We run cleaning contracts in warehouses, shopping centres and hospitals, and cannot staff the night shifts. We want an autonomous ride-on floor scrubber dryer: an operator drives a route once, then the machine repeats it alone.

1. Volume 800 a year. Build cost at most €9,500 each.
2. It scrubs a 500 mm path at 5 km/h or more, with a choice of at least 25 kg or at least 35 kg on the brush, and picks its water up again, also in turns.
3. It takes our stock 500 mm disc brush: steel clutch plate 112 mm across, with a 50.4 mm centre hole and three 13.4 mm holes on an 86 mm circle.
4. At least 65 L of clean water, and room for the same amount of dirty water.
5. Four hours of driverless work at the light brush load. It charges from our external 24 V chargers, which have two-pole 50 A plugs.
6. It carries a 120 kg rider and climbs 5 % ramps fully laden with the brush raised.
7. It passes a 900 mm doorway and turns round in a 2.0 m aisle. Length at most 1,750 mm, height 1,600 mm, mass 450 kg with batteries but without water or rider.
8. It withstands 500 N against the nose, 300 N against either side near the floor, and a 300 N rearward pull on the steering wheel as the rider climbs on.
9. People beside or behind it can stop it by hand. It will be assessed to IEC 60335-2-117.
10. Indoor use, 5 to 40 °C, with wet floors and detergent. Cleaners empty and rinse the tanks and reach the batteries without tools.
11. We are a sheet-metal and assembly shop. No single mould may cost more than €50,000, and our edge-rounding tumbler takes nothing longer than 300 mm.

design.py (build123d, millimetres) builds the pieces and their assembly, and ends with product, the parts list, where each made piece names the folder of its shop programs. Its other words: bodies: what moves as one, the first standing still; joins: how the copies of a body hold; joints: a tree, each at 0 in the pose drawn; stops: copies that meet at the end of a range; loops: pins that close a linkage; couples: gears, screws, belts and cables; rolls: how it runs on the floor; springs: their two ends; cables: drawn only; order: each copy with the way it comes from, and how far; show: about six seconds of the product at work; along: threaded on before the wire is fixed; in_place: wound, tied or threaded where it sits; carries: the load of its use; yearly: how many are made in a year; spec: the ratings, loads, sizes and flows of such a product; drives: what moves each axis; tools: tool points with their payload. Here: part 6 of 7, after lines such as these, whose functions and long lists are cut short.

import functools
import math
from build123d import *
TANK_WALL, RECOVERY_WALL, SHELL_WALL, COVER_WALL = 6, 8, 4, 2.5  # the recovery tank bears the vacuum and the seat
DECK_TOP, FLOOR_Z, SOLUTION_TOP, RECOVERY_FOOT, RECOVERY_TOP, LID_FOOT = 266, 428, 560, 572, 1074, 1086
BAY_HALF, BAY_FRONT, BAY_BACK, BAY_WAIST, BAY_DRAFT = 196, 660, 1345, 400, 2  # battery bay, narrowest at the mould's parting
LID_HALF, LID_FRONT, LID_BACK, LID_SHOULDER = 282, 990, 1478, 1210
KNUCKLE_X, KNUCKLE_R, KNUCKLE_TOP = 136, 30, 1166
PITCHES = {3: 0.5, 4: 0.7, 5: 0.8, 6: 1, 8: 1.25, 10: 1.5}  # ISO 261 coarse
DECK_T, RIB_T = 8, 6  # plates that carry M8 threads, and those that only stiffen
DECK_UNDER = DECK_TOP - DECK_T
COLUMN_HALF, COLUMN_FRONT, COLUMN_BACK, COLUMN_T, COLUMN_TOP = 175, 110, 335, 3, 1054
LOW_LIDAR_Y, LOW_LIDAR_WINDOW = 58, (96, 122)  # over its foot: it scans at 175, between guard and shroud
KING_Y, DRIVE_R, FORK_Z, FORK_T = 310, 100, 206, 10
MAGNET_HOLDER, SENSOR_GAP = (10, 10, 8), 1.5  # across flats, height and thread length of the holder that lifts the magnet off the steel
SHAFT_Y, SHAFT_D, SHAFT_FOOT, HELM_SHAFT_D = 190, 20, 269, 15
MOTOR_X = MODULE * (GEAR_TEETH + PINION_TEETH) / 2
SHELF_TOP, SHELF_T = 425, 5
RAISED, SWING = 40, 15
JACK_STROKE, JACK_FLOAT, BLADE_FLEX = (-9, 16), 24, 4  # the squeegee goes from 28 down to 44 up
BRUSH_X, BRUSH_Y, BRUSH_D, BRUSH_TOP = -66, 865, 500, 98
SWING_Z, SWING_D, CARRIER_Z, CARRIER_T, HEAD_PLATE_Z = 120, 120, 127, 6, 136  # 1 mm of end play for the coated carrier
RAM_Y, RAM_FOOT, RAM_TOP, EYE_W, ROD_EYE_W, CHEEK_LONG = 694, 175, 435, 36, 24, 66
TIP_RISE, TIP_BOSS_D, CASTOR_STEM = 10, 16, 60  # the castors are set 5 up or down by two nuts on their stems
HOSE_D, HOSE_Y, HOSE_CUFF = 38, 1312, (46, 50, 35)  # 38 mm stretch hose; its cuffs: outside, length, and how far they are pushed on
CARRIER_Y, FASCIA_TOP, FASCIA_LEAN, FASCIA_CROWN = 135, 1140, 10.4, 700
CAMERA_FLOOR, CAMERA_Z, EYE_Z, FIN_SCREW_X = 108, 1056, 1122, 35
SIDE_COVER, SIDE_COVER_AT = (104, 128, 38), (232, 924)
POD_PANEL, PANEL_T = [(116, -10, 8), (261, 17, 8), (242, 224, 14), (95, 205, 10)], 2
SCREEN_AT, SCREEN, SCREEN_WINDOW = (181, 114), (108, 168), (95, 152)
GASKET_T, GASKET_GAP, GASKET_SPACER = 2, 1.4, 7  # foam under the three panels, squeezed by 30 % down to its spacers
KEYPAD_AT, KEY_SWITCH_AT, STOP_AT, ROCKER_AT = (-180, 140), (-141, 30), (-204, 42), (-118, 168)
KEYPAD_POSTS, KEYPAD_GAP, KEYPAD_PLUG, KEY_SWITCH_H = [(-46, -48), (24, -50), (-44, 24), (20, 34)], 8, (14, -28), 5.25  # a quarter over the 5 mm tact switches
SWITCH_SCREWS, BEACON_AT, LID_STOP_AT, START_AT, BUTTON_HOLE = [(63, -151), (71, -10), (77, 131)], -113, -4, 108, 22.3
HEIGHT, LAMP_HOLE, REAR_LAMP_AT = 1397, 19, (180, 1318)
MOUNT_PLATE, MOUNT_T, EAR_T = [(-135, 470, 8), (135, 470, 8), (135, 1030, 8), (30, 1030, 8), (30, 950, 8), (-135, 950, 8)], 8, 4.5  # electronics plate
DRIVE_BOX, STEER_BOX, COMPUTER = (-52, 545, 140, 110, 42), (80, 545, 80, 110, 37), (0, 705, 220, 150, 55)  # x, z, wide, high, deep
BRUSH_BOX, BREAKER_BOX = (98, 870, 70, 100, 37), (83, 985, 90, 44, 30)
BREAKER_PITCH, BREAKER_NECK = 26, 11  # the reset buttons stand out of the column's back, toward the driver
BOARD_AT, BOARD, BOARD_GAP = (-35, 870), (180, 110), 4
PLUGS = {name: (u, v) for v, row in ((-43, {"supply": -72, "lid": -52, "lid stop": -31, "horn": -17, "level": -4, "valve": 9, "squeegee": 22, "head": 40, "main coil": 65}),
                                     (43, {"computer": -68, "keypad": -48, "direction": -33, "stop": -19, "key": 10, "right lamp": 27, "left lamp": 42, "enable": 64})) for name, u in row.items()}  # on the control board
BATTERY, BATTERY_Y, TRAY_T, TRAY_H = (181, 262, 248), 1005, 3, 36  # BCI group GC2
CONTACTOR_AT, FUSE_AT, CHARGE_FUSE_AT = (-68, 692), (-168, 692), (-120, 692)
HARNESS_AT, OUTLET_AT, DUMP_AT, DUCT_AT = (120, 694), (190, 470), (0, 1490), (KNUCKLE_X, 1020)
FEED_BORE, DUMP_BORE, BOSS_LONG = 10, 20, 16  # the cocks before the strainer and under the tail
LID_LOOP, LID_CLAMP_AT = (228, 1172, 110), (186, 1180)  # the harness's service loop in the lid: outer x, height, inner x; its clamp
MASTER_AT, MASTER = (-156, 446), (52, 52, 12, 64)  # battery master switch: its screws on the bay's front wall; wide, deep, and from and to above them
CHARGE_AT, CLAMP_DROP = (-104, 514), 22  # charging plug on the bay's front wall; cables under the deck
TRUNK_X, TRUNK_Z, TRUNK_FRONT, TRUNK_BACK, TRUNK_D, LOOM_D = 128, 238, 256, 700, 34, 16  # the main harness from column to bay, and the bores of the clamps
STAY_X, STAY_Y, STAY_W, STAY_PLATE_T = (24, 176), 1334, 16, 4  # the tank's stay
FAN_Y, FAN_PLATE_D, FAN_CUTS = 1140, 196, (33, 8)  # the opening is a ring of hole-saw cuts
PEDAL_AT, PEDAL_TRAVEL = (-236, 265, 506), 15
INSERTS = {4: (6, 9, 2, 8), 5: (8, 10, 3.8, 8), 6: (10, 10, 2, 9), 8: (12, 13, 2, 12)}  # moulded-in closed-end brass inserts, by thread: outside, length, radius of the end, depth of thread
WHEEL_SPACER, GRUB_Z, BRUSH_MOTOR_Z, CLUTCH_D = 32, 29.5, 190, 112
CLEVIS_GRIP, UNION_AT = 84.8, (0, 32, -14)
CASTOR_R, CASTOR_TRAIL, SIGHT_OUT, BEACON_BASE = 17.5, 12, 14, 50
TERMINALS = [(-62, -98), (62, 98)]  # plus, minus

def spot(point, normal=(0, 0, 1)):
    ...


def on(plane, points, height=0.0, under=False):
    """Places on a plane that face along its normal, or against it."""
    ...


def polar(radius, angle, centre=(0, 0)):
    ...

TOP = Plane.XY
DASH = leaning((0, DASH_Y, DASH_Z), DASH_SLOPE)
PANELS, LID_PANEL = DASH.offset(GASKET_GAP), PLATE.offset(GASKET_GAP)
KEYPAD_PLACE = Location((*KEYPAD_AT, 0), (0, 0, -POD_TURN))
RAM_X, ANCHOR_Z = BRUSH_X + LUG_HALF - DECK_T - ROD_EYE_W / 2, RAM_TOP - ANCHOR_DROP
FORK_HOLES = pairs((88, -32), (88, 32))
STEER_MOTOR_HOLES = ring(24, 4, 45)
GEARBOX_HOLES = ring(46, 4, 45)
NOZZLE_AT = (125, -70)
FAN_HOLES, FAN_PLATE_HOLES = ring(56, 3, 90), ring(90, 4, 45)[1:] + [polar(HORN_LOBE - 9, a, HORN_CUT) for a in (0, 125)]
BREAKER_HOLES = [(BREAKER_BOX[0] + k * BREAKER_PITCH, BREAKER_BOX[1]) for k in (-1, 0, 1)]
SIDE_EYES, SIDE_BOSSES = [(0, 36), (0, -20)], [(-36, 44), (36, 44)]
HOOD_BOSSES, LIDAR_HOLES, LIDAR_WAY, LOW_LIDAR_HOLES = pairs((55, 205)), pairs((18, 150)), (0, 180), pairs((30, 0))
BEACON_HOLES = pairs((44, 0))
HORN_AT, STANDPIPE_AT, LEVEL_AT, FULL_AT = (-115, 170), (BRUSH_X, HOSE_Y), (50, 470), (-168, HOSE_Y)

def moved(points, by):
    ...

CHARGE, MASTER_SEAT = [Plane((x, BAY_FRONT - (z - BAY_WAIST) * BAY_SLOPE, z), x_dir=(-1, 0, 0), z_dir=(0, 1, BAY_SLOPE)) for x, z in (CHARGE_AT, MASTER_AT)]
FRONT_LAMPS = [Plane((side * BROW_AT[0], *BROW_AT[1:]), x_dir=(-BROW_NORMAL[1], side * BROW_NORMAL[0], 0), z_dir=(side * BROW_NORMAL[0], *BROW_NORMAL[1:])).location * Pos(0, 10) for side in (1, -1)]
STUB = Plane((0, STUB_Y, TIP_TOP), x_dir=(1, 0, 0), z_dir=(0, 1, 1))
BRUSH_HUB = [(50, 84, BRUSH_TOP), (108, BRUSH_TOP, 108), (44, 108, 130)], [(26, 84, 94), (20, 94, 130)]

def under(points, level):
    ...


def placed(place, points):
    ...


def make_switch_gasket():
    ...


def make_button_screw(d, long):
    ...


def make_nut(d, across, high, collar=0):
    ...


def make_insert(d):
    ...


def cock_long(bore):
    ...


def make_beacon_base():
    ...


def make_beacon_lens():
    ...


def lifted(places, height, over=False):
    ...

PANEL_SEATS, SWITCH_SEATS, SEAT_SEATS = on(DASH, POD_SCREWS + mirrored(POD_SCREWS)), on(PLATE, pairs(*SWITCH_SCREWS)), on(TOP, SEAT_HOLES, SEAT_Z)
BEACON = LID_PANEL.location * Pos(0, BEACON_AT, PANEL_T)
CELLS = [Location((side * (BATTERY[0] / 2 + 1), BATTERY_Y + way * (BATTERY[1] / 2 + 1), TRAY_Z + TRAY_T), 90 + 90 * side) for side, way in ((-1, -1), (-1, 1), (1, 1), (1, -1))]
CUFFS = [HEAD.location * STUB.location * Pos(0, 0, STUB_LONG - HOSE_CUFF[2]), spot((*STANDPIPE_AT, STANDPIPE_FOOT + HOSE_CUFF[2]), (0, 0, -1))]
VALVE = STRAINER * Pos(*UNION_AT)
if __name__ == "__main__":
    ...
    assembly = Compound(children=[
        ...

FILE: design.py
        LID_PANEL.location * Pos(0, 0, -GASKET_T / 2) * make_switch_gasket(),  # Switch plate gasket-1
        *[place * make_insert(4) for place in SWITCH_SEATS],  # Switch plate insert
        *[place * make_button_screw(4, 10) for place in lifted(SWITCH_SEATS, GASKET_GAP + PANEL_T)],  # Switch plate screw
        BEACON * make_beacon_base(),  # Beacon base-1
        BEACON * Pos(0, 0, BEACON_BASE) * make_beacon_lens(),  # Beacon lens-1
        *[place * make_button_screw(4, 12) for place in [BEACON * Pos(*at, 5) for at in BEACON_HOLES]],  # Beacon screw
        *[place * make_nut(4, 7, 3.2, 5) for place in [BEACON * spot((*at, -PANEL_T), (0, 0, -1)) for at in BEACON_HOLES]],  # Beacon nut
    ])


# ---------------------------------------------------------------- the product
STEEL, TURNING, STAINLESS, ALUMINIUM = "mild steel S235", "free-cutting steel 11SMnPb30", "stainless steel 304", "aluminium 5052-H32"
TEAL, WARM_GREY, YELLOW, FOAM = "#0a8fa0 plastic", "#8c877c plastic", "#f2c200 plastic", "black rubber"
BLACK, GREY, ZINC, BLACKENED = "black paint", "#454547 paint", "zinc steel", "blackened steel"
MOTOR_WHEEL = "motor wheel 200 mm, 24 V 850 W, 20:1 gearbox, with 6 N m spring brake and encoder"
STEERING_MOTOR = "planetary gear motor 24 V 90 W, 12 N m, 60 rpm"
BRUSH_MOTOR = "right-angle gear motor 24 V 650 W, 215 rpm, 20 mm keyed shaft"
HEAD_ACTUATOR = "in-line linear actuator 24 V 3 A, 800 N, 16 mm/s, stroke 100, IP65, with end switches and potentiometer"
SQUEEGEE_ACTUATOR = "in-line linear actuator 24 V 1.5 A, 400 N, 16 mm/s, stroke 25, IP65, with end switches"
SUCTION_FAN, DISC_BRUSH = "two-stage tangential bypass vacuum motor 24 V 460 W, with a spigot for ducted cooling air", "disc brush 500 mm, polypropylene bristles, steel clutch plate"
REAR_WHEEL, CASTOR = "solid rubber wheel 250 x 86, seats for two 6205", "swivel castor 35 mm, stem M10 x 60"
BEARING_UNIT, UNIVERSAL_JOINT = "two-bolt flange ball bearing, 20 mm bore, 90 mm centres, one set screw", "universal joint DIN 808, 32 x 72, bores 20 and 15"
SPRING_PIN, PIVOT_BUSH = "slotted spring pin ISO 8752 5 x {}, heavy duty", "flanged plain bush 10 x 12 x 9, flange 18, plastic"
PEDAL, KEY_SWITCH = "Hall accelerator pedal 5 V, with return spring", "vehicle ignition lock 22 mm, off-on, 24 V 10 A, IP65"
STOP_BUTTON, START_BUTTON = "emergency stop button 22 mm, 36 mm head, twist release, 2 NC, IP65", "lit push button 22 mm, 24 V, blue, 1 NO, IP65"
TURN_LAMP, FLASHER = "LED marker lamp in a 19 mm grommet, 24 V 0.5 W, amber", "LED beacon 24 V 3 W, amber, IP65"
DRAIN_HOSE, FLOAT_VALVE = "corrugated drain hose 38 mm with pinch cuff and tethered cap", "ball float shut-off 50 mm in its cage, on a 200 mm intake tube"
TANK_STAY = "telescopic stay 294 to 459 mm, 2 kN, damped, locks when out, eyes 10"
LID_PROP = "telescopic lid stay 230 to 370 mm, 600 N, zinc plated, damped, locks when out, eyes 6"
COCK = "quarter-turn cock, bore {}, M{} x 1.5 male to female, EPDM seats"
LOW_LIDAR, MASTER_SWITCH = "2D lidar 24 V 4 W, 270 degrees, 10 m, Ethernet", "battery master switch 48 V 200 A, surface mount, with a knob that locks off"
LOWER_BEARING, SOLENOID_VALVE = "sealed deep-groove ball bearing 6207-2RS, 35 x 72 x 17", "solenoid valve 24 V 8 W, normally closed, captive union nut M16 x 1.5 to 10 mm barb"
CLEVIS_PIN, WORM_CLAMP = "grooved clevis pin 10 x 90, hardened", "worm-drive hose clamp {} to {} mm, DIN 3017"
UP, DOWN, LEFT, RIGHT, AHEAD, BEHIND = (0, 0, 1), (0, 0, -1), (1, 0, 0), (-1, 0, 0), (0, -1, 0), (0, 1, 0)


def made(folder, material, finish):
    return {"folder": folder, "material": material, "finish": finish}


def standard(name, finish=ZINC):
    return {"bought": name, "finish": finish}


def bought(name, material, finish, grams, *threads):
    return {"bought": name, "material": material, "finish": finish, "grams": grams, "threads": list(threads)}


def tapped(d, places, depth, pitch=None):
    return [{"male": False, "d": d, "pitch": pitch or PITCHES[d], "from": list(p.position), "to": list((p * Pos(0, 0, -depth)).position)} for p in places]


def neck(d, long, pitch=None):
    return {"male": True, "d": d, "pitch": pitch or PITCHES[d], "from": [0, 0, 0], "to": [0, 0, -long]}


def shoulder_screw(long, thread=13):
    return bought(f"shoulder screw 10 x {long}, M8 x {thread} with locking patch, 12.9", "alloy steel", BLACKENED, round(14 + 0.62 * long), neck(8, thread))


def insert(d):
    return bought(f"closed-end mould-in insert M{d} x {INSERTS[d][1]}, knurled and waisted", "brass", "brass", {4: 1.2, 5: 2.5, 6: 4.5, 8: 7.5}[d], *tapped(d, [Pos()], INSERTS[d][3]))


def outlet(bore, grams):
    return bought(f"spin-weld tank outlet, M{bore + 6} x 1.5", "HDPE", "black plastic", grams, *tapped(bore + 6, [Pos(0, 0, BOSS_LONG)], 12, 1.5))


def cock(bore, grams):
    return bought(COCK.format(bore, bore + 6), "PP", "black plastic", grams, {"male": True, "d": bore + 6, "pitch": 1.5, "from": [0, 0, 0], "to": [0, 0, 10]},
                  *tapped(bore + 6, under([(0, 0)], -cock_long(bore)), 12, 1.5))


def some(name, *numbers):
    return [f"{name}-{n}" for n in numbers]


def many(name, count):
    return some(name, *range(1, count + 1))


def joined(how, base, *copies):
    return [[copy, base, how] for copy in copies]


def hinge(name, parent, at, axis, **more):
    return {"name": name, "type": "hinge", "on": parent, "moves": name, "at": list(at), "axis": list(axis), **more}


def slide(name, parent, moves, at, axis, reach, **more):
    return {"name": name, "type": "slide", "on": parent, "moves": moves, "at": list(at), "axis": list(axis), "range": reach, **more}


def in_slot(name, parent, moves, at, axis, reach, **more):
    """A pin that turns in a slot, and that the floor's push moves along it."""
    return {**slide(name, parent, moves, at, axis, reach, **more), "type": "turn-slide", "about": list(LEFT), "holds_by": "load"}


def put(way, travel, *copies):
    return {"put": list(copies), "from": list(way), "travel": travel}


def lead_in(moves, *copies):
    """Straight moves, each a direction and a length, from the piece's place outward."""
    return {"put": list(copies), "path": [list(Vector(way) * length) for way, length in moves]}


def seated(places, travel, *names):
    """Each copy comes in along the axis of its seat."""
    return [put(Plane(place).z_dir, travel, *[f"{name}-{k}" for name in names]) for k, place in enumerate(places, 1)]


def from_sides(travel, *copies):
    half = len(copies) // 2
    return [put(LEFT, travel, *copies[:half]), put(RIGHT, travel, *copies[half:])]


def group(name, first, *steps):
    return {"group": name, "steps": [{"put": first if isinstance(first, list) else [first]}, *steps]}


def bushed(name, link, bush, k):
    """A link with its four bushes, pressed in from between its legs."""
    return group(name, f"{link}-{k}", put(RIGHT, 30, *some(bush, 2 * k - 1, 2 * k)), put(LEFT, 30, *some(bush, 2 * k + 3, 2 * k + 4)))


def wheel_steps(k, way):
    inner, outer = [[f"Wheel bearing {ring}-{n}" for ring in ("inner", "outer")] for n in (2 * k - 1, 2 * k)]
    return [group(f"rear wheel {k}", [f"Rear wheel centre-{k}", f"Rear tyre-{k}"], put(-Vector(way), 60, *inner), put(way, 80, f"Wheel spacer-{k}"), put(way, 60, *outer)),
            put(way, 120, f"@rear wheel {k}"), put(way, 40, f"Axle washer-{k}"), put(way, 60, f"Axle bolt-{k}")]


def cable(d, *way, finish="black rubber"):
    """A cable from corner to corner, bent at four diameters. A body's name takes over the corners after it; the corner just before it hangs free as a loop."""
    corners, body = [], "frame"
    for item in way:
        if isinstance(item, str):
            body = item
        else:
            corners.append((body, Vector(item)))
    through = [(corners[0][0], corners[0][1], corners[1][1] - corners[0][1])]
    for (_, before), (body, point), (following, after) in zip(corners, corners[1:], corners[2:]):
        arriving, leaving = point - before, after - point
        reach = 4 * d * math.tan(math.radians(arriving.get_angle(leaving)) / 2)
        reach = max(reach, min(arriving.length, leaving.length) - 8 * d if following != body else 1.5)
        through += [(body, point - arriving.normalized() * reach, arriving), (following, point + leaving.normalized() * reach, leaving)]
    through.append((corners[-1][0], corners[-1][1], corners[-1][1] - corners[-2][1]))
    through = [one for one, last in zip(through, [None, *through]) if not last or (one[1] - last[1]).length > 2]
    return {"d": d, "finish": finish, "through": [[body, [round(v, 1) for v in at], [round(v, 3) for v in heading.normalized()]] for body, at, heading in through]}


def plug(box, x, out=40):
    """The socket at x on a control box, and the corner in front of it."""
    y = COLUMN_BACK - COLUMN_T - MOUNT_T - box[4] - 6
    return [(x, y, box[1]), (x, y - out, box[1])]


def header(name, y=246):
    x, z = moved([PLUGS[name]], BOARD_AT)[0]
    return [(x, COLUMN_BACK - COLUMN_T - MOUNT_T - BOARD_GAP - 2, z), (x, y, z)]


def beside(shift, way):
    """The way that runs beside this one, shifted across its first run."""
    corners, shift, shifted = [Vector(item) for item in way if not isinstance(item, str)], Vector(shift), []
    runs = [(after - before).normalized() for before, after in zip(corners, corners[1:])]
    for corner, arriving, leaving in zip(corners, runs[:1] + runs, runs + runs[-1:]):
        shift -= arriving * shift.dot(arriving + leaving) / arriving.dot(arriving + leaving)
        shifted.append(corner + shift)
    return [item if isinstance(item, str) else shifted.pop(0) for item in way]


def loom(cores, *way, finish="black rubber"):
    """Cables side by side along one way: each has a diameter, and a shift across the way's first run."""
    return [cable(d, *beside(shift, way), finish=finish) for d, shift in cores]


def trunk(name, high, rise=None):
    """A cable's lane in the main harness: down the column from high, back through the clamps under the deck, and up into the bay."""
    x, up = TRUNK_X + LANES[name][0], LANES[name][1]
    start = [(x, TRUNK_FRONT + up, high), (x, TRUNK_FRONT + up, TRUNK_Z + up)]
    return start + ([(x, TRUNK_BACK - up, TRUNK_Z + up), (x, TRUNK_BACK - up, rise)] if rise else [])


def branch(name, leaves, *onward):
    """A lane that leaves the harness under the deck."""
    return [*trunk(name, 790), (TRUNK_X + LANES[name][0], leaves, TRUNK_Z + LANES[name][1]), *onward]


def terminal(cell, k):
    return (CELLS[cell] * Pos(*TERMINALS[k], BATTERY[2] + 24.5)).position


def charger(x, below=0):
    return CHARGE_AT[0] + x, BAY_FRONT + 5, CHARGE_AT[1] - 24 - below


def stud(holder, way, z=DECK_TOP + 44):
    return holder[0], holder[1] + 18 * way, z


def under_dash(at, depth):
    start = PANELS.from_local_coords((*at, -depth))
    return [start, start - DASH.z_dir * (start.Z - 1084) / DASH.z_dir.Z]


def under_plate(y, depth=42, x=0):
    return LID_PANEL.from_local_coords((x, y, -depth))


def master(rise, out):
    return MASTER_SEAT.from_local_coords((0, rise, out))


def up_the_duct(aside, low):
    """Through the duct and the lid's grommet, 44 behind the hinge, and round the service loop to the clamp. The open lid takes 70 of the loop's 140 of slack."""
    outer, high, inner = LID_LOOP
    clamped = (LID_CLAMP_AT[1], LID_FOOT + TANK_WALL + CLAMP_DROP)
    return beside((*aside, 0), [(*DUCT_AT, low), (*DUCT_AT, 1040), (*DUCT_AT, high), "lid", (outer, DUCT_AT[1] + 10, high), (outer, *clamped), (inner, *clamped), (inner, clamped[0], 1194)])


def into_lid(aside, low, *onward):
    """From the harness into the lid, with a loop at the tank's hinge."""
    return [(1.5 * aside[0] - 20, 850, low), "recovery tank", (DUCT_AT[0] + aside[0], 930, low - 2), *up_the_duct(aside, low - 2), *onward]


RED, CLAMPED_Z = "#c0281e rubber", DECK_UNDER - CLAMP_DROP
LANES = {"plus": (-5, -9), "minus": (5, -9), "fan": (-9, 0), "lid": (-1, -1), "brush plus": (6, -1), "brush minus": (12.5, -2), "head": (-9, 8), "lid stop": (-2, 6), "main coil": (-2, 12), "squeegee": (5, 6), "valve": (11, 5)}
# Supply: four 6 V 225 Ah batteries in series, 24 V -> master switch -> 150 A fuse -> main contactor -> traction controller, 25 mm2, 82 A with all motors at work.
#   The charging plug lies ahead of the contactor, behind its own 50 A fuse. Its interlock switch lies in the feed of the contactor's coil: with a charger plugged in, no drive has power and the brake stays shut.
# Key circuit: the main fuse's 7.5 A tap -> control board -> key -> computer 2.75 A, the board's logic, the controllers' precharge and the stops; 4 A on coded 10 A plugs.
# Stops: each button opens two channels, and the lid's has a cable of its own. Channel A feeds the contactor's coil; channel B feeds the enable inputs of the three controllers,
#   and so closes the wheel's brake. The processor reads both channels and the contactor's mirror contact, and holds the coil's other lead: it drops the contactor on a fault
#   or for the computer, and closes it only when precharge is done and the start button is pressed. Computer and screen stay on.
# From the traction controller, 140 A: motor wheel 45 A, peak 120 A, on 2 x 16 mm2, with a third cable for brake and encoder; fan 20 A on 2 x 2.5 mm2; pedal 5 V.
# From its studs, 2 x 25 mm2 to the breakers: 35 A -> brush controller -> brush motor 28 A, peak 58 A, on 2 x 10 mm2; 20 A -> steering controller, 2 x 4 mm2; 10 A -> control board.
# CAN and enable run from the board to the brush, steering and traction controllers; CAN goes on to the computer and back to the board.
# From the steering controller: steering motor 5 A, angle sensor. From the computer: lidars and screen 24 V, cameras 5 V.
# From the control board: head actuator 3 A with its potentiometer, squeegee actuator 1.5 A, valve, horn, lamps, beacon; keypad 5 V;
#   inputs for level, tank-full, seat, direction and start switches.
# Cores of 10 mm2 and more are drawn one by one, thinner ones as one round cable, and the two hoses as cables without their bores
CABLES = [
    *[cable(9, terminal(k, 1), terminal(k + 1, 0)) for k in range(3)],
    cable(9, terminal(0, 0), (MASTER_AT[0], master(MASTER[2] + 20, MASTER[1] + 21).Y, 541.5), master(MASTER[2] + 20, MASTER[1] + 21) + (0, 0, 2), finish=RED),
    cable(9, master(MASTER[2] - 12, MASTER[1] - 12), (MASTER_AT[0], FUSE_AT[1] + 6, 410), stud(FUSE_AT, 1, 350), stud(FUSE_AT, 1), finish=RED),
    cable(9, stud(FUSE_AT, -1), stud(FUSE_AT, -1, 390), (CONTACTOR_AT[0] - 12, CONTACTOR_AT[1], 390), (CONTACTOR_AT[0] - 12, CONTACTOR_AT[1], DECK_TOP + 72), finish=RED),
    cable(9, *plug(DRIVE_BOX, -22, 36), (-22, 240, 461), *trunk("plus", 461, 520), (CONTACTOR_AT[0] + 12, CONTACTOR_AT[1], 520), (CONTACTOR_AT[0] + 12, CONTACTOR_AT[1], DECK_TOP + 72), finish=RED),
    cable(9, *plug(DRIVE_BOX, -2, 36), (-2, 240, 473), *trunk("minus", 473, 541.5), terminal(3, 1)),
    cable(6, Vector(stud(FUSE_AT, -1)) + (5, 0, -6), Vector(stud(CHARGE_FUSE_AT, -1)) - (5, 0, 6), finish=RED),
    cable(6, charger(-8), charger(-8, 40), stud(CHARGE_FUSE_AT, 1, 410), stud(CHARGE_FUSE_AT, 1), finish=RED),
    cable(6, charger(8), charger(8, 50), (CHARGE_AT[0] + 8, 722, 440), (CHARGE_AT[0] + 8, 722, 548), terminal(3, 1)),
    cable(3, (*FUSE_AT, DECK_TOP + 28), (*FUSE_AT, DECK_TOP + 46), (CONTACTOR_AT[0] - 22, CONTACTOR_AT[1], DECK_TOP + 46), finish=RED),  # the tap, which goes on in the coil's lead
    cable(4, (CONTACTOR_AT[0], CONTACTOR_AT[1] + 14, DECK_TOP + 56), (CONTACTOR_AT[0], CONTACTOR_AT[1] + 14, 470), (CONTACTOR_AT[0], BAY_FRONT + 4, 505), (CHARGE_AT[0] + 18.5, BAY_FRONT + 4, 505)),  # the coil's feed, to the charger's interlock and back
    cable(5, *header("main coil", 292), *trunk("main coil", 790, 510), (CONTACTOR_AT[0], CONTACTOR_AT[1] - 14, 510), (CONTACTOR_AT[0], CONTACTOR_AT[1] - 14, DECK_TOP + 56)),
    *loom([(7, (-3.6, 0, -2)), (7, (3.6, 0, -2)), (6, (0, 0, 3.6))], *plug(DRIVE_BOX, -102, 36), (-117.3, 258, 440), (-117.3, 258, CLAMPED_Z), (-189.7, 465, CLAMPED_Z), (-10, 465, CLAMPED_Z),
          (80, 465, 222), (80, 392, FORK_Z - CLAMP_DROP), "steering", (-114, 392, FORK_Z - CLAMP_DROP), (-114, 363, 153)),
    *loom([(9, (0, -5, 0)), (9, (0, 5, 0))], (-122, 304, 525), (-160, 304, 525), (-160, 304, 990), (38, 304, 990), finish=RED),
    *loom([(6, (-3.2, 0, 0)), (6, (3.2, 0, 0))], *plug(BREAKER_BOX, 78, 36), *plug(BRUSH_BOX, 83, 29)[::-1], finish=RED),
    cable(9, (128, 302, 985), (165, 302, 985), (165, 302, 545), (120, 302, 545), finish=RED),
    cable(6, (38, 316, 972), (-140, 316, 972), (-140, 270, 880), *header("supply", 270)[::-1], finish=RED),
    *[cable(6, (103, 281, z), (103, 250, z), *branch(name, 630, (x, 672, 234), (x, 800, 234), (x + 10, 950 + aside, 222 + aside), "head", (70, BRUSH_Y + aside, 210), (BRUSH_X + 62, BRUSH_Y + aside, 210)))
      for name, z, x, aside in (("brush plus", 866, 146.8, -3.2), ("brush minus", 874, 153.2, 3.2))],
    cable(6, *header("head", 284), *trunk("head", 790, 400), (90, 735, 490), "head actuator", (RAM_X, 735, 490), (RAM_X, 735, 380), (RAM_X, RAM_Y + 17, 380)),
    cable(5, *header("squeegee", 276), *branch("squeegee", 630, (150, 672, 241), (150, 785, 239.5), (128, 840, CLAMPED_Z), (128, 920, CLAMPED_Z), (190, 1040, 235), "squeegee actuator", (-25, 1046, 238), (-55, 1046, 219.5))),
    cable(4, *header("valve", 268), *branch("valve", 505, (VALVE * Pos(33, 26, 51)).position, (VALVE * Pos(33, 26, 14)).position)),
    cable(4, *header("level", 240), (114, 240, 800), (114, 262, 620), (113, 274, 500), (113, 274, 246), (LEVEL_AT[0], 420, 246), (LEVEL_AT[0], LEVEL_AT[1] - 11, 246)),
    cable(4, *header("horn", 200), (HORN_AT[0], 200, 700), (*HORN_AT, 600), (*HORN_AT, SHELF_TOP + 38)),
    cable(8, *plug(DRIVE_BOX, -62, 38), (-62, 246, 455), *trunk("fan", 462, 556), *into_lid((-3.6, 0), 556, (*polar(45, 20, (0, FAN_Y)), 1194))),
    cable(6, *header("lid", 248), *trunk("lid", 790, 556), *into_lid((3, -3.2), 556, (70, 1100, 1216), under_plate(BEACON_AT, 28), under_plate(BEACON_AT, -PANEL_T))),
    cable(5, *header("lid stop", 258), *trunk("lid stop", 790, 563), *into_lid((3.2, 2.6), 563, under_plate(LID_STOP_AT, 32, 50), under_plate(LID_STOP_AT, 32, 7))),
    *[cable(3, "lid", *way) for way in (
        (under_plate(BEACON_AT, -PANEL_T, -8), under_plate(BEACON_AT, 22, -8), under_plate(LID_STOP_AT, 24, -22), under_plate(START_AT - 40, 32), under_plate(START_AT - 8, 32)),
        *[(under_plate(START_AT, 32, side * 7), (side * 60, 1320, 1206), (side * 100, 1318, 1165), (side * REAR_LAMP_AT[0], REAR_LAMP_AT[1], 1165), (side * REAR_LAMP_AT[0], REAR_LAMP_AT[1], LID_SHOULDER - 20)) for side in (1, -1)])],
    cable(3, "recovery tank", (FULL_AT[0], FULL_AT[1] - 11, 552), (FULL_AT[0], 1260, 556), (100, 1100, 562), *up_the_duct((-0.6, 5.2), 562), (70, 1112, 1222), under_plate(BEACON_AT, 22, 8), under_plate(BEACON_AT, -PANEL_T, 8)),
    cable(2, "recovery tank", (40, 816, 867.5), (KNUCKLE_X, 816, 867.5), *[(KNUCKLE_X, *at) for at in ((910, 867.3), (946, 879), (965, 893.5), (976, 910), (979.5, 924), (979.5, 1000), (950, 1060))], "lid",
          (KNUCKLE_X, LID_FRONT - 14, 1094), (KNUCKLE_X, LID_FRONT - 14, 1136), (KNUCKLE_X - 10, 1040, 1140), (3, 1070, 1232), under_plate(BEACON_AT, 16, -4), under_plate(BEACON_AT, -PANEL_T, -4)),
    cable(5, *plug(DRIVE_BOX, -82, 22), (-82, 254, 625), (60, 254, 625), *plug(STEER_BOX, 60, 27)[::-1]),
    cable(4, (133, 312, 840), (152, 312, 840), (152, 312, 580), (120, 312, 580)),
    cable(4, *header("enable", 296), (63, 296, 905)),
    cable(5, *plug(STEER_BOX, 80), (80, 241, 665), (MOTOR_X, SHAFT_Y, 665), (MOTOR_X, SHAFT_Y, SHELF_TOP + 196)),
    cable(4, *plug(STEER_BOX, 100, 20), (100, 261, 500), (60, 270, 456), (0, 280, 460), (0, KING_Y, 460), (0, KING_Y, SHELF_TOP + 11)),
    cable(4, (-COLUMN_HALF, *PEDAL_AT[1:]), (-140, *PEDAL_AT[1:]), (-140, 262, 545), (-140, 300, 560), (DRIVE_BOX[0] - DRIVE_BOX[2] / 2, 300, 560)),
    cable(5, (DRIVE_BOX[0] - 40, 305, DRIVE_BOX[1] + DRIVE_BOX[3] / 2), (DRIVE_BOX[0] - 40, 305, COMPUTER[1] - COMPUTER[3] / 2)),
    cable(5, *header("computer", 222), (-10, 222, 790), *plug(COMPUTER, -10, 41)[::-1]),
    cable(5, *plug(COMPUTER, -90, 20), (-128, 243, 640), (-128, 250, 240), (-128, 130, 240), (-28, 110, 240), (-28, 110, 85), (-28, LOW_LIDAR_Y + 31, 85)),
    cable(5, *plug(COMPUTER, -30, 83), (-30, 180, 960), (0, 180, 1040), (0, 180, 1180), (0, 136, 1180)),
    cable(4, *plug(COMPUTER, -50, 103), (-50, 160, 960), (0, 160, 1020), (0, 160, CAMERA_Z), (0, CAMERA_FLOOR + 14, CAMERA_Z)),
    cable(4, *plug(COMPUTER, 50, 95), (50, 168, EYE_Z), (0, 168, EYE_Z), (0, CARRIER_Y + 14, EYE_Z)),
    *[cable(4, *plug(COMPUTER, side * x, 31), (side * x, SIDE_COVER_AT[0], SIDE_COVER_AT[1] + z), (side * (COLUMN_HALF - 14), SIDE_COVER_AT[0], SIDE_COVER_AT[1] + z)) for side in (1, -1) for x, (_, z) in zip((70, 78), SIDE_EYES)],
    cable(5, *plug(COMPUTER, 30, 22), (47, 250, 900), (47, 250, 1084), *under_dash(SCREEN_AT, 14)[::-1]),
    *[cable(4, *header(name, y), (-47 + aside, y, 1000), (-47 + aside, y, 1082 + aside / 2), (-100, y, 1082 + aside / 2), *under_dash(at, depth)[::-1]) for name, aside, y, at, depth in (
        ("key", 6, 256, KEY_SWITCH_AT, 42), ("stop", -6, 256, STOP_AT, 42), ("direction", 6, 266, ROCKER_AT, 18), ("keypad", -6, 266, placed(KEYPAD_PLACE, [KEYPAD_PLUG])[0], KEYPAD_GAP + 1.6))],
    *[cable(3, *header(name, 262), (side * 50, 262, 1000), (side * 50, 262, 1076), (side * 140, 230, 1076), (lamp * Pos(0, 0, -60)).position, (lamp * Pos(0, 0, -20)).position) for name, side, lamp in zip(("left lamp", "right lamp"), (1, -1), FRONT_LAMPS)],
    cable(13, (VALVE * Pos(0, 62)).position, (VALVE * Pos(0, 84)).position, (OUTLET_AT[0], 660, DECK_TOP - 30), (OUTLET_AT[0], 720, DECK_TOP - 30), (215, 810, 196), "head", (150, BRUSH_Y + NOZZLE_AT[1], 140), (BRUSH_X + NOZZLE_AT[0] + 30, BRUSH_Y + NOZZLE_AT[1], SWING_Z + 10), finish="clear"),  # solution hose

    {"d": HOSE_D, "finish": "black rubber", "through": [["squeegee", list(lifted(CUFFS, HOSE_CUFF[1])[0].position), list(STUB.z_dir)],
                                                        ["frame", [BRUSH_X, HOSE_Y, DECK_TOP + 40], UP], ["recovery tank", list(lifted(CUFFS, HOSE_CUFF[1])[1].position), UP]]},
]

HANGING = {"head float.slide": 0, "squeegee float.slide": 0}
SCRUBBING = {"head lift": RAISED + 30, "head float.slide": 30, "squeegee lift": JACK_STROKE[0], "squeegee float.slide": 10}

product = {
    "name": "Ride-on autonomous scrubber dryer",
    "yearly": 800,
    "pieces": {
        "Deck": made("deck", STEEL, BLACK),
        "Rail": made("rail", STEEL, BLACK),
        "Axle plate": made("axle_plate", STEEL, BLACK),
        "Axle tie": made("axle_tie", STEEL, BLACK),
        "Stub axle": made("stub_axle", "structural steel S355", "steel"),
        "Rear band": made("rear_band", STEEL, BLACK),
        "Nose plate": made("nose_plate", STEEL, BLACK),
        "Column": made("column", STEEL, BLACK),
        "Column top": made("column_top", STEEL, BLACK),
        "Steering tube": made("steering_tube", STEEL, BLACK),
        "Tube flange": made("tube_flange", STEEL, BLACK),
        "Actuator tower": made("tower", STEEL, BLACK),
        "Battery stop": made("battery_stop", STEEL, BLACK),
        "Lug": made("lug", STEEL, BLACK),
        "Chain case": made("chain_case", STEEL, BLACK),
        "Deck liner": bought("push-in cable grommet for a 60 mm hole", "rubber EPDM", "black rubber", 7),
        "Column liner": bought("push-in cable grommet for a 36 mm hole", "rubber EPDM", "black rubber", 3),
        "Cable clamp": bought("screw-in stand-off cable clamp 5 to 8 mm, M5 stud", "PA6 and steel", "black plastic", 4, neck(5, 7)),
        "Loom clamp": bought("screw-in stand-off cable clamp 12 to 16 mm, M5 stud", "PA6 and steel", "black plastic", 6, neck(5, 7)),
        "Harness clamp": bought("screw-in cable clamp 28 to 34 mm, M5 stud", "PA6 and steel", "black plastic", 9, neck(5, 7)),
        "Guard post": made("guard_post", TURNING, BLACK),
        "Post bolt": standard("ISO4017 M10x25"),
        "Rear wheel centre": bought(REAR_WHEEL, "cast iron", BLACK, 3100),
        "Rear tyre": bought(REAR_WHEEL, "rubber", "black rubber", 2200),
        "Wheel bearing inner": standard("BEARING 6205"),
        "Wheel bearing outer": standard("BEARING 6205"),
        "Wheel spacer": bought("spacer sleeve 25.2 x 32 x 32", "steel", ZINC, 77),
        "Axle washer": bought("large washer ISO 7093 M10", "steel", ZINC, 12),
        "Axle bolt": standard("ISO4017 M10x20"),
        "Kingpin housing": made("kingpin_housing", "steel C45", ZINC),
        "Housing screw": standard("ISO4762 M8x20"),
        "Steering stop screw": standard("ISO4762 M8x10"),
        "Kingpin bearing outer": standard("BEARING 6205"),
        "Kingpin bearing inner": standard("BEARING 6205"),
        "Lower kingpin bearing outer": bought(LOWER_BEARING, "bearing steel 100Cr6", "steel", 200),
        "Lower kingpin bearing inner": bought(LOWER_BEARING, "bearing steel 100Cr6", "steel", 90),
        "Kingpin": made("kingpin", "structural steel S355", "steel"),
        "Fork plate": made("fork_plate", STEEL, BLACK),
        "Fork bolt": standard("ISO4017 M10x25"),
        "Traction motor": bought(MOTOR_WHEEL, "aluminium, steel and copper", "aluminium", 19500, *tapped(10, on(TOP, FORK_HOLES, FORK_Z - DRIVE_R), 20)),
        "Traction brake": bought(MOTOR_WHEEL, "steel", ZINC, 2600),
        "Drive wheel": bought(MOTOR_WHEEL, "polyurethane on steel", "black rubber", 4200),
        "Kingpin key": bought("parallel key DIN6885 A 8 x 7 x 22", "steel C45", "steel", 9),
        "Large sprocket": bought("sprocket 06B-1, 38 teeth, bore 25, keyway 8", "steel C45", "steel", 650),
        "Kingpin washer": bought("heavy washer DIN 7349, 17 x 40 x 6", "steel", ZINC, 48),
        "Kingpin nut": standard("ISO7040 M16"),
        "Encoder magnet": bought("angle sensor's diametric magnet 6 x 3, potted in a brass screw M6 x 8", "brass", "brass", 9, neck(6, MAGNET_HOLDER[2])),
        "Chain": bought("roller chain 06B-1, simplex, 52 pitches", "steel", "blackened steel", 205),
        "Bearing unit": bought(BEARING_UNIT, "cast iron", "green paint", 400),
        "Bearing unit ring": bought(BEARING_UNIT, "bearing steel 100Cr6", "steel", 90, *tapped(6, [spot((0, -14.1, GRUB_Z), (0, -1, 0))], 4.1)),
        "Bearing unit grub": standard("ISO4026 M6x6"),
        "Bearing unit bolt": standard("ISO4017 M10x35"),
        "Shelf bearing bolt": standard("ISO4017 M10x30"),
        "Bearing unit nut": standard("ISO7040 M10"),
        "Steering shaft": made("steering_shaft", "steel C45", "steel"),
        "Small sprocket": bought("sprocket 06B-1, 13 teeth, bore 20, cross hole 5", "steel C45", "steel", 95),
        "Steering gear": made("steering_gear", "steel C45", "blackened steel"),
        "Shaft pin": bought(SPRING_PIN.format(30), "spring steel", "blackened steel", 2.8),
        "Steering shelf": made("steering_shelf", STEEL, BLACK),
        "Shelf screw": standard("ISO7380 M6x12", BLACKENED),
        "Clinch nut": standard("CLINCH M6"),
        "Shelf liner": bought("push-in cable grommet for a 56 mm hole", "rubber EPDM", "black rubber", 5),
        "Chain guard": made("chain_guard", STEEL, BLACK),
        "Chain guard screw": standard("ISO7380 M8x10"),
        "Steering motor": bought(STEERING_MOTOR, "steel and copper", BLACK, 2700, *tapped(5, on(TOP, STEER_MOTOR_HOLES, 0, True), 10)),
        "Steering motor shaft": bought(STEERING_MOTOR, "steel", "steel", 80),
        "Steering pinion": made("steering_pinion", "steel C45", "blackened steel"),
        "Pinion pin": bought(SPRING_PIN.format(28), "spring steel", "blackened steel", 2.6),
        "Steering motor screw": standard("ISO4762 M5x12"),
        "Steering encoder": bought("absolute magnetic angle sensor 24 V, 14 bit, M16 neck", "aluminium", "aluminium", 110, neck(16, 16, 1.5)),
        "Encoder nut": standard("ISO4035 M16x1.5"),
        "Horn": bought("disc horn 24 V 0.4 A, M6 stud", "steel", BLACK, 160, neck(6, 13)),
        "Horn nut": standard("ISO7040 M6"),
        "Lower yoke": bought(UNIVERSAL_JOINT, "steel", "blackened steel", 110),
        "Joint cross": bought(UNIVERSAL_JOINT, "steel", "steel", 25),
        "Upper yoke": bought(UNIVERSAL_JOINT, "steel", "blackened steel", 110),
        "Yoke pin": bought(SPRING_PIN.format(28), "spring steel", "blackened steel", 2.6),
        "Tube bush": bought("flanged plain bush 15 x 17 x 17, flange 23, plastic", "polymer", "dark grey plastic", 1.5),
        "Hand wheel shaft": made("helm_shaft", "steel C45", "steel"),
        "Hand wheel hub": made("helm_hub", STEEL, BLACK),
        "Hand wheel spoke": made("helm_spoke", STEEL, BLACK),
        "Hand wheel core": made("helm_core", STEEL, "steel"),
        "Hand wheel rim": made("helm_rim", "foam", "black rubber"),
        "Hand wheel cap": made("helm_cap", "ABS", "black plastic"),
        "Hub pin": bought(SPRING_PIN.format(40), "spring steel", "blackened steel", 3.7),
        "Pedal sensor": bought(PEDAL, "PA6-GF30", "black plastic", 160),
        "Pedal": bought(PEDAL, "PA6-GF30", "black plastic", 110),
        "Pedal screw": standard("ISO4762 M6x16"),
        "Pedal nut": standard("ISO7040 M6"),
        "Hanger": made("hanger", STEEL, BLACK),
        "Lift arm": made("lift_arm", STEEL, BLACK),
        "Arm bush": bought(PIVOT_BUSH, "polymer", "dark grey plastic", 0.7),
        "Arm pivot": shoulder_screw(10),
        "Head plate": made("head_plate", STEEL, BLACK),
        "Left lug": made("left_lug", STEEL, BLACK),
        "Right lug": made("right_lug", STEEL, BLACK),
        "Cheek": made("cheek", STEEL, BLACK),
        "Swing stop screw": standard("ISO4762 M8x10"),
        "Swing hub": made("swing_hub", "aluminium 6061-T6", "aluminium"),
        "Brush cover": made("brush_cover", ALUMINIUM, "aluminium"),
        "Gearbox bolt": standard("ISO4017 M8x40"),
        "Brush motor": bought(BRUSH_MOTOR, "aluminium, steel and copper", BLACK, 10500, *tapped(8, on(TOP, GEARBOX_HOLES, 0, True), 18)),
        "Nozzle": bought("bulkhead hose elbow M16 x 1.5, 10 mm barb", "brass", "brass", 55, neck(16, 12, 1.5)),
        "Nozzle nut": standard("ISO4035 M16x1.5"),
        "Brush shaft": bought(BRUSH_MOTOR, "steel", "steel", 310, *tapped(8, [spot((0, 0, BRUSH_HUB[1][1][1] + 0.5), (0, 0, -1))], 22)),
        "Brush key": bought("parallel key DIN6885 A 6 x 6 x 28", "steel C45", "steel", 7.5),
        "Brush hub": made("brush_hub", "aluminium 6061-T6", "aluminium"),
        "Brush hub washer": bought("large washer ISO 7093 M8", "steel", ZINC, 6),
        "Brush hub screw": standard("ISO4762 M8x20"),
        "Drive peg": standard("ISO4762 M8x10"),
        "Brush magnet": standard("MAGNET 16x5"),
        "Brush": bought(DISC_BRUSH, "PP", "black plastic", 3100),
        "Brush clutch plate": bought(DISC_BRUSH, "mild steel S235", ZINC, 115),
        "Head actuator": bought(HEAD_ACTUATOR, "aluminium and steel", BLACK, 820),
        "Head actuator rod": bought(HEAD_ACTUATOR, "stainless steel", "chrome", 260),
        "Actuator pin": shoulder_screw(ROD_EYE_W + RIB_T, DECK_T),
        "Float pin": bought(CLEVIS_PIN, "alloy steel", ZINC, 59),
        "Clevis clip": standard("DIN6799 8"),
        "Bobbin": made("bobbin", "brass C360", "brass"),
        "Spring anchor": shoulder_screw(20, DECK_T),
        "Pressure spring": made("pressure_spring", STAINLESS, "stainless steel"),
        "Swing carrier": made("swing_carrier", STEEL, BLACK),
        "Swing bush": made("swing_bush", "acetal (POM)", "white plastic"),
        "Carrier post": made("carrier_post", STEEL, BLACK),
        "Squeegee link": made("squeegee_link", "structural steel S355", BLACK),  # cold-forming grade S355MC to EN 10149-2
        "Pitch turnbuckle": bought("turnbuckle link M8, right and left hand, with lock nuts and bushed eyes 10 x 9, centres 148 to 164", "stainless steel", "stainless steel", 135),
        "Link bush": bought(PIVOT_BUSH, "polymer", "dark grey plastic", 0.7),
        "Link pivot": shoulder_screw(10),
        "Squeegee actuator pin": bought(CLEVIS_PIN, "alloy steel", ZINC, 59),
        "Squeegee actuator": bought(SQUEEGEE_ACTUATOR, "aluminium and steel", BLACK, 430),
        "Squeegee actuator rod": bought(SQUEEGEE_ACTUATOR, "stainless steel", "chrome", 220),
        "Squeegee bracket": made("squeegee_bracket", STEEL, BLACK),
        "Bracket post": made("bracket_post", STEEL, BLACK),
        "Suction stub": made("suction_stub", STAINLESS, "stainless steel"),
        "Suction cuff": bought("rubber end cuff of the 38 mm stretch hose, for pipes of 38 to 40 mm", "rubber EPDM", "black rubber", 32),
        "Cuff clamp": bought(WORM_CLAMP.format(40, 60), "stainless steel", "stainless steel", 20),
        "Squeegee frame": made("squeegee_frame", "aluminium A356", "aluminium"),
        "Squeegee knob": bought("star knob screw M8 x 20, yellow", "PA6 and steel", YELLOW, 24, neck(8, 20)),
        "Rear blade": made("rear_blade", "rubber NR", "#d8232a rubber"),
        "Front blade": made("front_blade", "rubber NR", "#d8232a rubber"),
        "Rear blade band": made("rear_blade_band", STAINLESS, "stainless steel"),
        "Front blade band": made("front_blade_band", STAINLESS, "stainless steel"),
        "Band bolt": standard("ISO4017 M5x16 A2", "stainless steel"),
        "Band thumb screw": bought("star knob screw M5 x 16, yellow", "PA6 and steel", YELLOW, 5, neck(5, 16)),
        "End flap": made("end_flap", "rubber NR", "#d8232a rubber"),
        "End flap washer": bought("large washer ISO 7093 M5", "stainless steel", "stainless steel", 1.4),
        "End flap bolt": standard("ISO4017 M5x16 A2", "stainless steel"),
        "Tip plate": made("tip_plate", STEEL, GREY),
        "Tip bolt": standard("ISO4017 M6x20"),
        "Tip knob": bought("star knob screw M6 x 20, yellow", "PA6 and steel", YELLOW, 11, neck(6, 20)),
        "Castor stem": bought(CASTOR, "steel", ZINC, 50, {"male": True, "d": 10, "pitch": 1.5, "from": [0, 0, CASTOR_STEM], "to": [0, 0, 0]}),
        "Castor fork": bought(CASTOR, "steel", ZINC, 55),
        "Castor wheel": bought(CASTOR, "TPE", "grey rubber", 28),
        "Castor setting nut": standard("ISO4035 M10"),
        "Roller sleeve": bought("spacer sleeve 10.2 x 16 x 26", "steel", ZINC, 24),
        "Small roller": made("small_roller", "acetal (POM)", WARM_GREY),
        "Castor washer": standard("ISO7089 M10"),
        "Castor nut": standard("ISO7040 M10"),
        "Guide roller": made("guide_roller", "acetal (POM)", WARM_GREY),
        "Roller screw": shoulder_screw(16),
        "Roller nut": standard("ISO4035 M8"),
        "Front guard": made("front_guard", STEEL, GREY),
        "Guard shelf": made("guard_shelf", STEEL, GREY),
        "Guard ear": made("guard_ear", STEEL, GREY),
        "Ear bolt": standard("ISO4017 M8x22"),
        "Skirt": made("skirt", "rubber EPDM", "#3a3a3c rubber"),
        "Skirt strap": made("skirt_strap", STEEL, GREY),
        "Skirt bolt": bought("carriage bolt M8 x 20, DIN 603", "steel", GREY, 14, {"male": True, "d": 8, "pitch": 1.25, "from": [0, 0, -5], "to": [0, 0, -20]}),
        "Skirt nut": standard("ISO7040 M8"),
        "Low lidar": bought(LOW_LIDAR, "aluminium and PC", "#404042 plastic", 225, *tapped(4, on(TOP, LOW_LIDAR_HOLES, 0, True), 9)),
        "Low lidar window": bought(LOW_LIDAR, "PC", "black plastic", 25),
        "Low lidar screw": standard("ISO7380 M4x16"),
        "Lidar screw": standard("ISO7380 M4x10"),
        "Side guard": made("side_guard", STEEL, BLACK),
        "Side guard washer": bought("heavy washer DIN 7349, 6.4 x 17 x 3", "steel", ZINC, 4.5),
        "Side guard bolt": standard("ISO7380 M6x16"),
        "Side flap": made("side_flap", "rubber EPDM", "black rubber"),
        "Flap washer": bought("mudguard washer 6.4 x 16 x 1.5", "steel", BLACKENED, 2),
        "Flap screw": standard("ISO4017 M6x12"),
        "Solution tank": made("solution_tank", "HDPE", WARM_GREY),
        "Tank insert": insert(8),
        "Tank sleeve": bought("spacer sleeve 8.4 x 12 x 9.5", "stainless steel", "stainless steel", 4.3),
        "Tank washer": bought("large washer ISO 7093 M8", "steel", ZINC, 6),
        "Tank bolt": standard("ISO4017 M8x22"),
        "Floor insert": insert(5),
        "Floor plate": made("floor_plate", STEEL, "#77736a paint"),
        "Floor screw": standard("ISO10642 M5x12"),
        "Floor mat": made("floor_mat", "rubber", "#77736a rubber"),
        "Tank buffer": bought("push-in rubber buffer 30 x 12", "rubber", "black rubber", 10),
        "Tank outlet": outlet(FEED_BORE, 9),
        "Stop cock": cock(FEED_BORE, 26),
        "Stop cock lever": bought(COCK.format(FEED_BORE, FEED_BORE + 6), "PP", YELLOW, 7),
        "Dump outlet": outlet(DUMP_BORE, 14),
        "Dump cock": cock(DUMP_BORE, 48),
        "Dump cock lever": bought(COCK.format(DUMP_BORE, DUMP_BORE + 6), "PP", YELLOW, 12),
        "Strainer": bought("angle line strainer, 80 mesh, male M16 x 1.5 at both ports", "PP", "black plastic", 70, {"male": True, "d": 16, "pitch": 1.5, "from": [0, 0, 0], "to": [0, 0, 10]},
                           {"male": True, "d": 16, "pitch": 1.5, "from": [0, UNION_AT[1] - 9, UNION_AT[2]], "to": list(UNION_AT)}),
        "Solution valve": bought(SOLENOID_VALVE, "PA6 and copper", "black plastic", 145),
        "Valve nut": bought(SOLENOID_VALVE, "PA6", "black plastic", 3, *tapped(16, [spot((0, 0, -7), (0, 0, -1))], 9, 1.5)),
        "Sensor boss": bought("spin-weld tank outlet, M16 x 1.5", "HDPE", "black plastic", 9, *tapped(16, [Pos(0, 0, 16)], 12, 1.5)),
        "Level sensor": bought("optical level switch 24 V, M16 x 1.5 with its seal", "PC", "black plastic", 12, neck(16, 11.5, 1.5)),
        "Sight grommet": bought("tank grommet 11 x 14", "rubber EPDM", "black rubber", 1),
        "Sight elbow": bought("push-in tank elbow 11 mm, 10 mm barb", "PP", "black plastic", 5),
        "Sight tube": bought("clear silicone tube 10 x 14", "silicone", "clear", 20),
        "Fill neck": bought("spin-weld filler neck 84 mm", "HDPE", "black plastic", 55, {"male": True, "d": 84, "pitch": 4, "from": [0, 0, 22], "to": [0, 0, 4]}),
        "Fill cap": bought("vented tank cap 84 mm", "PP", "black plastic", 85, *tapped(84, [spot((0, 0, 5), (0, 0, -1))], 17, 4)),
        "Battery tray": made("battery_tray", "HDPE", "black plastic"),
        "Battery": bought("deep-cycle lead-acid battery 6 V 225 Ah, group GC2", "lead and PP", "#5a1f24 plastic", 30250),
        "Battery strap": bought("endless ratchet strap 25 mm, 8 kN, acid-proof polyester webbing", "fabric", "black plastic", 190),
        "Main fuse": bought("bolt-down fuse 150 A 32 V in its holder, with a tap fused at 7.5 A", "PA6 and copper", "black plastic", 90),
        "Charge fuse": bought("bolt-down fuse 50 A 32 V in its holder", "PA6 and copper", "black plastic", 85),
        "Contactor": bought("sealed DC contactor 24 V coil, 150 A, with a mirror contact", "PA6 and copper", "black plastic", 380),
        "Bay screw": standard("ISO4762 M5x12"),
        "Plug insert": insert(4),
        "Charging plug": bought("two-pole battery connector 50 A, with pilot contacts that stop the external charger before the poles part, and an interlock switch, 1 NC, 24 V 5 A, that the charger's plug opens", "PC and copper", "#c0281e plastic", 45),
        "Plug screw": standard("ISO7380 M4x20 A2", "stainless steel"),
        "Master switch": bought(MASTER_SWITCH, "PC and copper", "black plastic", 190),
        "Master switch knob": bought(MASTER_SWITCH, "PC", "#c0281e plastic", 15),
        "Master switch screw": standard("ISO7380 M4x10 A2", "stainless steel"),
        "Electronics plate": made("electronics_plate", ALUMINIUM, "aluminium"),
        "Plate stud": standard("STUD M5x20", BLACKENED),
        "Plate nut": standard("ISO7040 M5"),
        "Drive controller": bought("traction controller 24 V 140 A, CAN, with precharge, enable input, brake output and 30 A fan output with its own trip", "aluminium and ABS", "black plastic", 750),
        "Steering controller": bought("steering servo controller 24 V 20 A, CAN, with enable input", "aluminium and ABS", "black plastic", 350),
        "Navigation computer": bought("fanless navigation computer 24 V 40 W, with modem and inertial unit", "aluminium", "aluminium", 2100),
        "Brush controller": bought("DC motor controller 24 V 60 A, CAN, with current reading, current limit and enable input", "aluminium and ABS", "black plastic", 320),
        "Breaker block": bought("block of three push-to-reset circuit breakers 32 V: 35, 20 and 10 A, necks M11 x 1", "PA6 and copper", "black plastic", 140,
                                *[{"male": True, "d": BREAKER_NECK, "pitch": 1, "from": [x - BREAKER_BOX[0], 0, -MOUNT_T], "to": [x - BREAKER_BOX[0], 0, -MOUNT_T - COLUMN_T - 5]} for x, _ in BREAKER_HOLES]),
        "Breaker boot": bought("sealing boot with its nut for a breaker's button, M11 x 1", "brass and silicone", "black rubber", 4, *tapped(BREAKER_NECK, under([(0, 0)], 0), 5, 1)),
        "Controller screw": standard("ISO7380 M5x12"),
        "Board standoff": standard("STANDOFF M3x12"),
        "Control board": made("control_board", "FR4", "green"),
        "Board roof": made("board_roof", ALUMINIUM, "aluminium"),
        "Roof screw": standard("ISO7380 M5x8"),
        "Board screw": standard("ISO7045 M3x6"),
        "Console": made("console", "HDPE", TEAL),
        "Console insert": insert(6),
        "Console washer": bought("large washer ISO 7093 M6", "steel", BLACKENED, 2.8),
        "Console bolt": standard("ISO7380 M6x12", BLACKENED),
        "Well washer": bought("large washer ISO 7093 M8", "steel", BLACKENED, 6),
        "Well screw": standard("ISO7380 M8x16", BLACKENED),
        "Screen panel": made("screen_panel", ALUMINIUM, GREY),
        "Touchscreen": bought("7 inch touchscreen 1280 x 800, 24 V 6 W, rear mount, with sealing tape round its glass", "glass and ABS", "#1b2430 plastic", 320),
        "Key panel": made("key_panel", ALUMINIUM, GREY),
        "Panel insert": insert(4),
        "Panel gasket": made("panel_gasket", "foam", FOAM),  # closed-cell EPDM
        "Gasket spacer": bought("spacer ring 4.3 x 7 x 1.4", "stainless steel", "stainless steel", 0.3),
        "Panel screw": standard("ISO7380 M4x10", BLACKENED),
        "Key mat": made("key_mat", "silicone", "#6f8fae rubber"),
        "Sound vent": bought("push-in acoustic vent for a 7 mm hole, IP67", "TPE", "black plastic", 0.5),
        "Keypad standoff": standard("STANDOFF M3x10", GREY),
        "Keypad board": made("keypad_board", "FR4", "green"),
        "Keypad screw": standard("ISO7045 M3x6"),
        "Key switch": bought(KEY_SWITCH, "zinc and PA6", "black plastic", 70, neck(22, 16, 1)),
        "Switch key": bought(KEY_SWITCH, "nickel silver", "nickel", 7),
        "Stop switch": bought(STOP_BUTTON, "PA6", YELLOW, 45, neck(22, 16, 1)),
        "Stop button": bought(STOP_BUTTON, "PC", "#d8232a plastic", 14),
        "Start switch": bought(START_BUTTON, "PA6", "black plastic", 35, neck(22, 16, 1)),
        "Start button": bought(START_BUTTON, "PC", "#6a6ad8 plastic", 8),
        "Switch nut": bought("panel nut M22 x 1", "brass", "nickel", 7, *tapped(22, [Pos(0, 0, 4)], 4, 1)),
        "Direction switch": bought("snap-in rocker switch 13 x 30, on-on, 24 V 10 A, IP65", "PA6", "black plastic", 10),
        "Turn lamp": bought(TURN_LAMP, "rubber EPDM", "black rubber", 9),
        "Turn lamp lens": bought(TURN_LAMP, "PC", YELLOW, 1),
        "Sensor carrier": made("sensor_carrier", STEEL, BLACK),
        "Lidar shelf": made("lidar_shelf", STEEL, BLACK),
        "Grommet": bought("push-in cable grommet 16 x 24", "rubber EPDM", "black rubber", 4),
        "Carrier screw": standard("ISO7380 M6x10", BLACKENED),
        "Fascia": made("fascia", "ABS", "black plastic"),
        "Fascia screw": bought("pan head screw DIN 7985 M3 x 50", "steel", ZINC, 2.6, neck(3, 50)),
        "Fin housing": made("fin_housing", "aluminium 6061-T6", "#f26a1b paint"),
        "Fin housing screw": standard("ISO4762 M4x40"),
        "Depth camera": bought("time-of-flight 3D camera, USB 5 V 3 W, M16 neck", "aluminium and glass", "#232325 plastic", 140, neck(16, 14, 1.5)),
        "Colour camera": bought("2D camera, USB 5 V 1 W, M16 neck", "aluminium and glass", "#1a1a1c plastic", 40, neck(16, 14, 1.5)),
        "Camera nut": standard("ISO4035 M16x1.5"),
        "High lidar": bought("2D lidar 24 V 4 W, 270 degrees, tilted head, Ethernet", "aluminium and PC", "#404042 plastic", 250, *tapped(4, on(TOP, LIDAR_HOLES, 0, True), 9)),
        "Hood": made("hood", "ABS", "#2c2c2e plastic"),
        "Hood screw": standard("TAPPING 4.8x16"),
        "Side camera cover": made("side_cover", "ABS", "black plastic"),
        "Side cover screw": standard("TAPPING 4.2x16"),
        "Crossbar": made("crossbar", STEEL, BLACK),
        "Crossbar screw": standard("ISO7380 M6x12", BLACKENED),
        "Shroud": made("shroud", "HDPE", TEAL),
        "Shroud washer": bought("mudguard washer 6.4 x 16 x 1.5", "steel", ZINC, 2),
        "Shroud screw": standard("ISO7380 M6x16"),
        "Hole plug": bought("domed snap-in hole plug 18 mm", "LDPE", "black plastic", 2),
        "Badge bush": bought("rubber peg bush 6 x 9", "rubber EPDM", "black rubber", 0.3),
        "Badge": made("badge", "ABS", "#232325 plastic"),
        "Recovery tank": made("recovery_tank", "HDPE", TEAL),
        "Tilt insert": insert(5),
        "Tilt leaf": made("tilt_leaf", "aluminium 6061-T6", BLACK),
        "Tilt screw": standard("ISO7380 M5x12 A2", "stainless steel"),
        "Lid insert": insert(5),
        "Lid leaf": made("lid_leaf", "aluminium 6061-T6", BLACK),
        "Lid screw": standard("ISO7380 M5x12 A2", "stainless steel"),
        "Hinge pin": bought("grooved clevis pin 6 x 92", "stainless steel", "stainless steel", 21),
        "Floating hinge pin": bought("grooved clevis pin 6 x 100, groove at 44", "stainless steel", "stainless steel", 23),
        "Pin clip": standard("DIN6799 5"),
        "Lid stay leaf": made("tilt_leaf", "aluminium 6061-T6", BLACK),
        "Lid stay": bought(LID_PROP, "steel", ZINC, 45),
        "Lid stay rod": bought(LID_PROP, "steel", "chrome", 50),
        "Lid stay pin": bought("grooved clevis pin 6 x 57", "stainless steel", "stainless steel", 13),
        "Stay insert": insert(5),
        "Stay plate": made("stay_plate", STEEL, BLACK),
        "Stay washer": bought("large washer ISO 7093 M5", "stainless steel", "stainless steel", 1.4),
        "Stay screw": standard("ISO7380 M5x12 A2", "stainless steel"),
        "Tank stay": bought(TANK_STAY, "steel", ZINC, 130),
        "Tank stay rod": bought(TANK_STAY, "stainless steel", "chrome", 125),
        "Stay pin": shoulder_screw(STAY_W),
        "Standpipe": made("standpipe", "HDPE", "black plastic"),
        "Return bend": bought("butt-weld return bend 40 x 2.3, 180 degrees", "HDPE", "black plastic", 35),
        "Debris basket": bought("push-on strainer basket for 40 mm pipe, 3 mm mesh", "PP", "white plastic", 45),
        "Cable duct": made("cable_duct", "HDPE", "black plastic"),
        "Duct liner": bought("push-in cable grommet for a 28 mm hole", "rubber EPDM", "black rubber", 2),
        "Lid post": made("lid_post", "HDPE", "black plastic"),
        "Back post": made("back_post", "HDPE", "black plastic"),
        "Seat post": made("seat_post", "HDPE", "black plastic"),
        "Drain elbow": bought("spin-weld tank elbow, 38 mm barb", "HDPE", TEAL, 75),
        "Drain hose": bought(DRAIN_HOSE, "rubber", "black rubber", 260),
        "Drain cuff": bought(DRAIN_HOSE, "rubber", "black rubber", 170),
        "Drain cap": bought(DRAIN_HOSE, "rubber", "black rubber", 30),
        "Drain clamp": bought(WORM_CLAMP.format(40, 60), "stainless steel", "stainless steel", 20),
        "Hose clip": bought("spring clip for 51 mm hose", "PA6", "black plastic", 6),
        "Clip insert": insert(5),
        "Clip screw": standard("ISO7380 M5x10 A2", "stainless steel"),
        "Seat base": made("seat_base", ALUMINIUM, BLACK),
        "Seat insert": insert(5),
        "Seat washer": bought("large washer ISO 7093 M5", "stainless steel", "stainless steel", 1.4),
        "Seat screw": standard("ISO7380 M5x10 A2", "stainless steel"),
        "Seat switch": bought("membrane seat switch 24 V 0.1 A", "PET", "black plastic", 20),
        "Seat": made("seat", "foam", "#3c3c3e rubber"),
        "Lid": made("lid", "HDPE", WARM_GREY),
        "Lid seal": bought("clip-on edge trim with a 14 mm sponge bulb, for 8 mm walls, 0.04 N/mm at 25 %; made up as a ring", "rubber EPDM", FOAM, 130),
        "Lid harness clamp": bought("push-mount stand-off cable clamp 14 to 18 mm, for an 8 mm hole", "PA6", "black plastic", 3),
        "Fan plate": made("fan_plate", STAINLESS, "stainless steel"),
        "Fan insert": insert(5),
        "Fan plate screw": standard("ISO7380 M5x12 A2", "stainless steel"),
        "Seal spacer": bought("spacer sleeve 5.3 x 8 x 3.4", "stainless steel", "stainless steel", 0.8),
        "Fan seal": made("fan_seal", "foam", FOAM),  # closed-cell EPDM
        "Suction fan": bought(SUCTION_FAN, "steel and copper", ZINC, 2100, *tapped(5, on(TOP, FAN_HOLES, 0, True), 8.5)),
        "Fan rotor": bought(SUCTION_FAN, "aluminium and steel", "aluminium", 300),
        "Exhaust hose": bought("elbow hose 40 mm, legs cut to length", "rubber EPDM", "black rubber", 160),
        "Cooling hose": bought("elbow hose 32 mm, legs cut to length", "rubber EPDM", "black rubber", 125),
        "Exhaust clamp": bought(WORM_CLAMP.format(40, 60), "stainless steel", "stainless steel", 20),
        "Cooling clamp": bought(WORM_CLAMP.format(30, 45), "stainless steel", "stainless steel", 18),
        "Fan screw": standard("ISO4762 M5x16 A2", "stainless steel"),
        "Float cage": bought(FLOAT_VALVE, "PP", "black plastic", 105),
        "Demister": bought("washable filter sleeve 56 x 69 x 102, open-cell foam 20 ppi", "foam", FOAM, 4),
        "Float ball": bought(FLOAT_VALVE, "PP", "white plastic", 8),
        "Tank-full switch": bought("optical level switch 24 V on a 160 mm probe, M16 x 1.5 with its seal", "PC", "white plastic", 24, neck(16, 11.5, 1.5)),
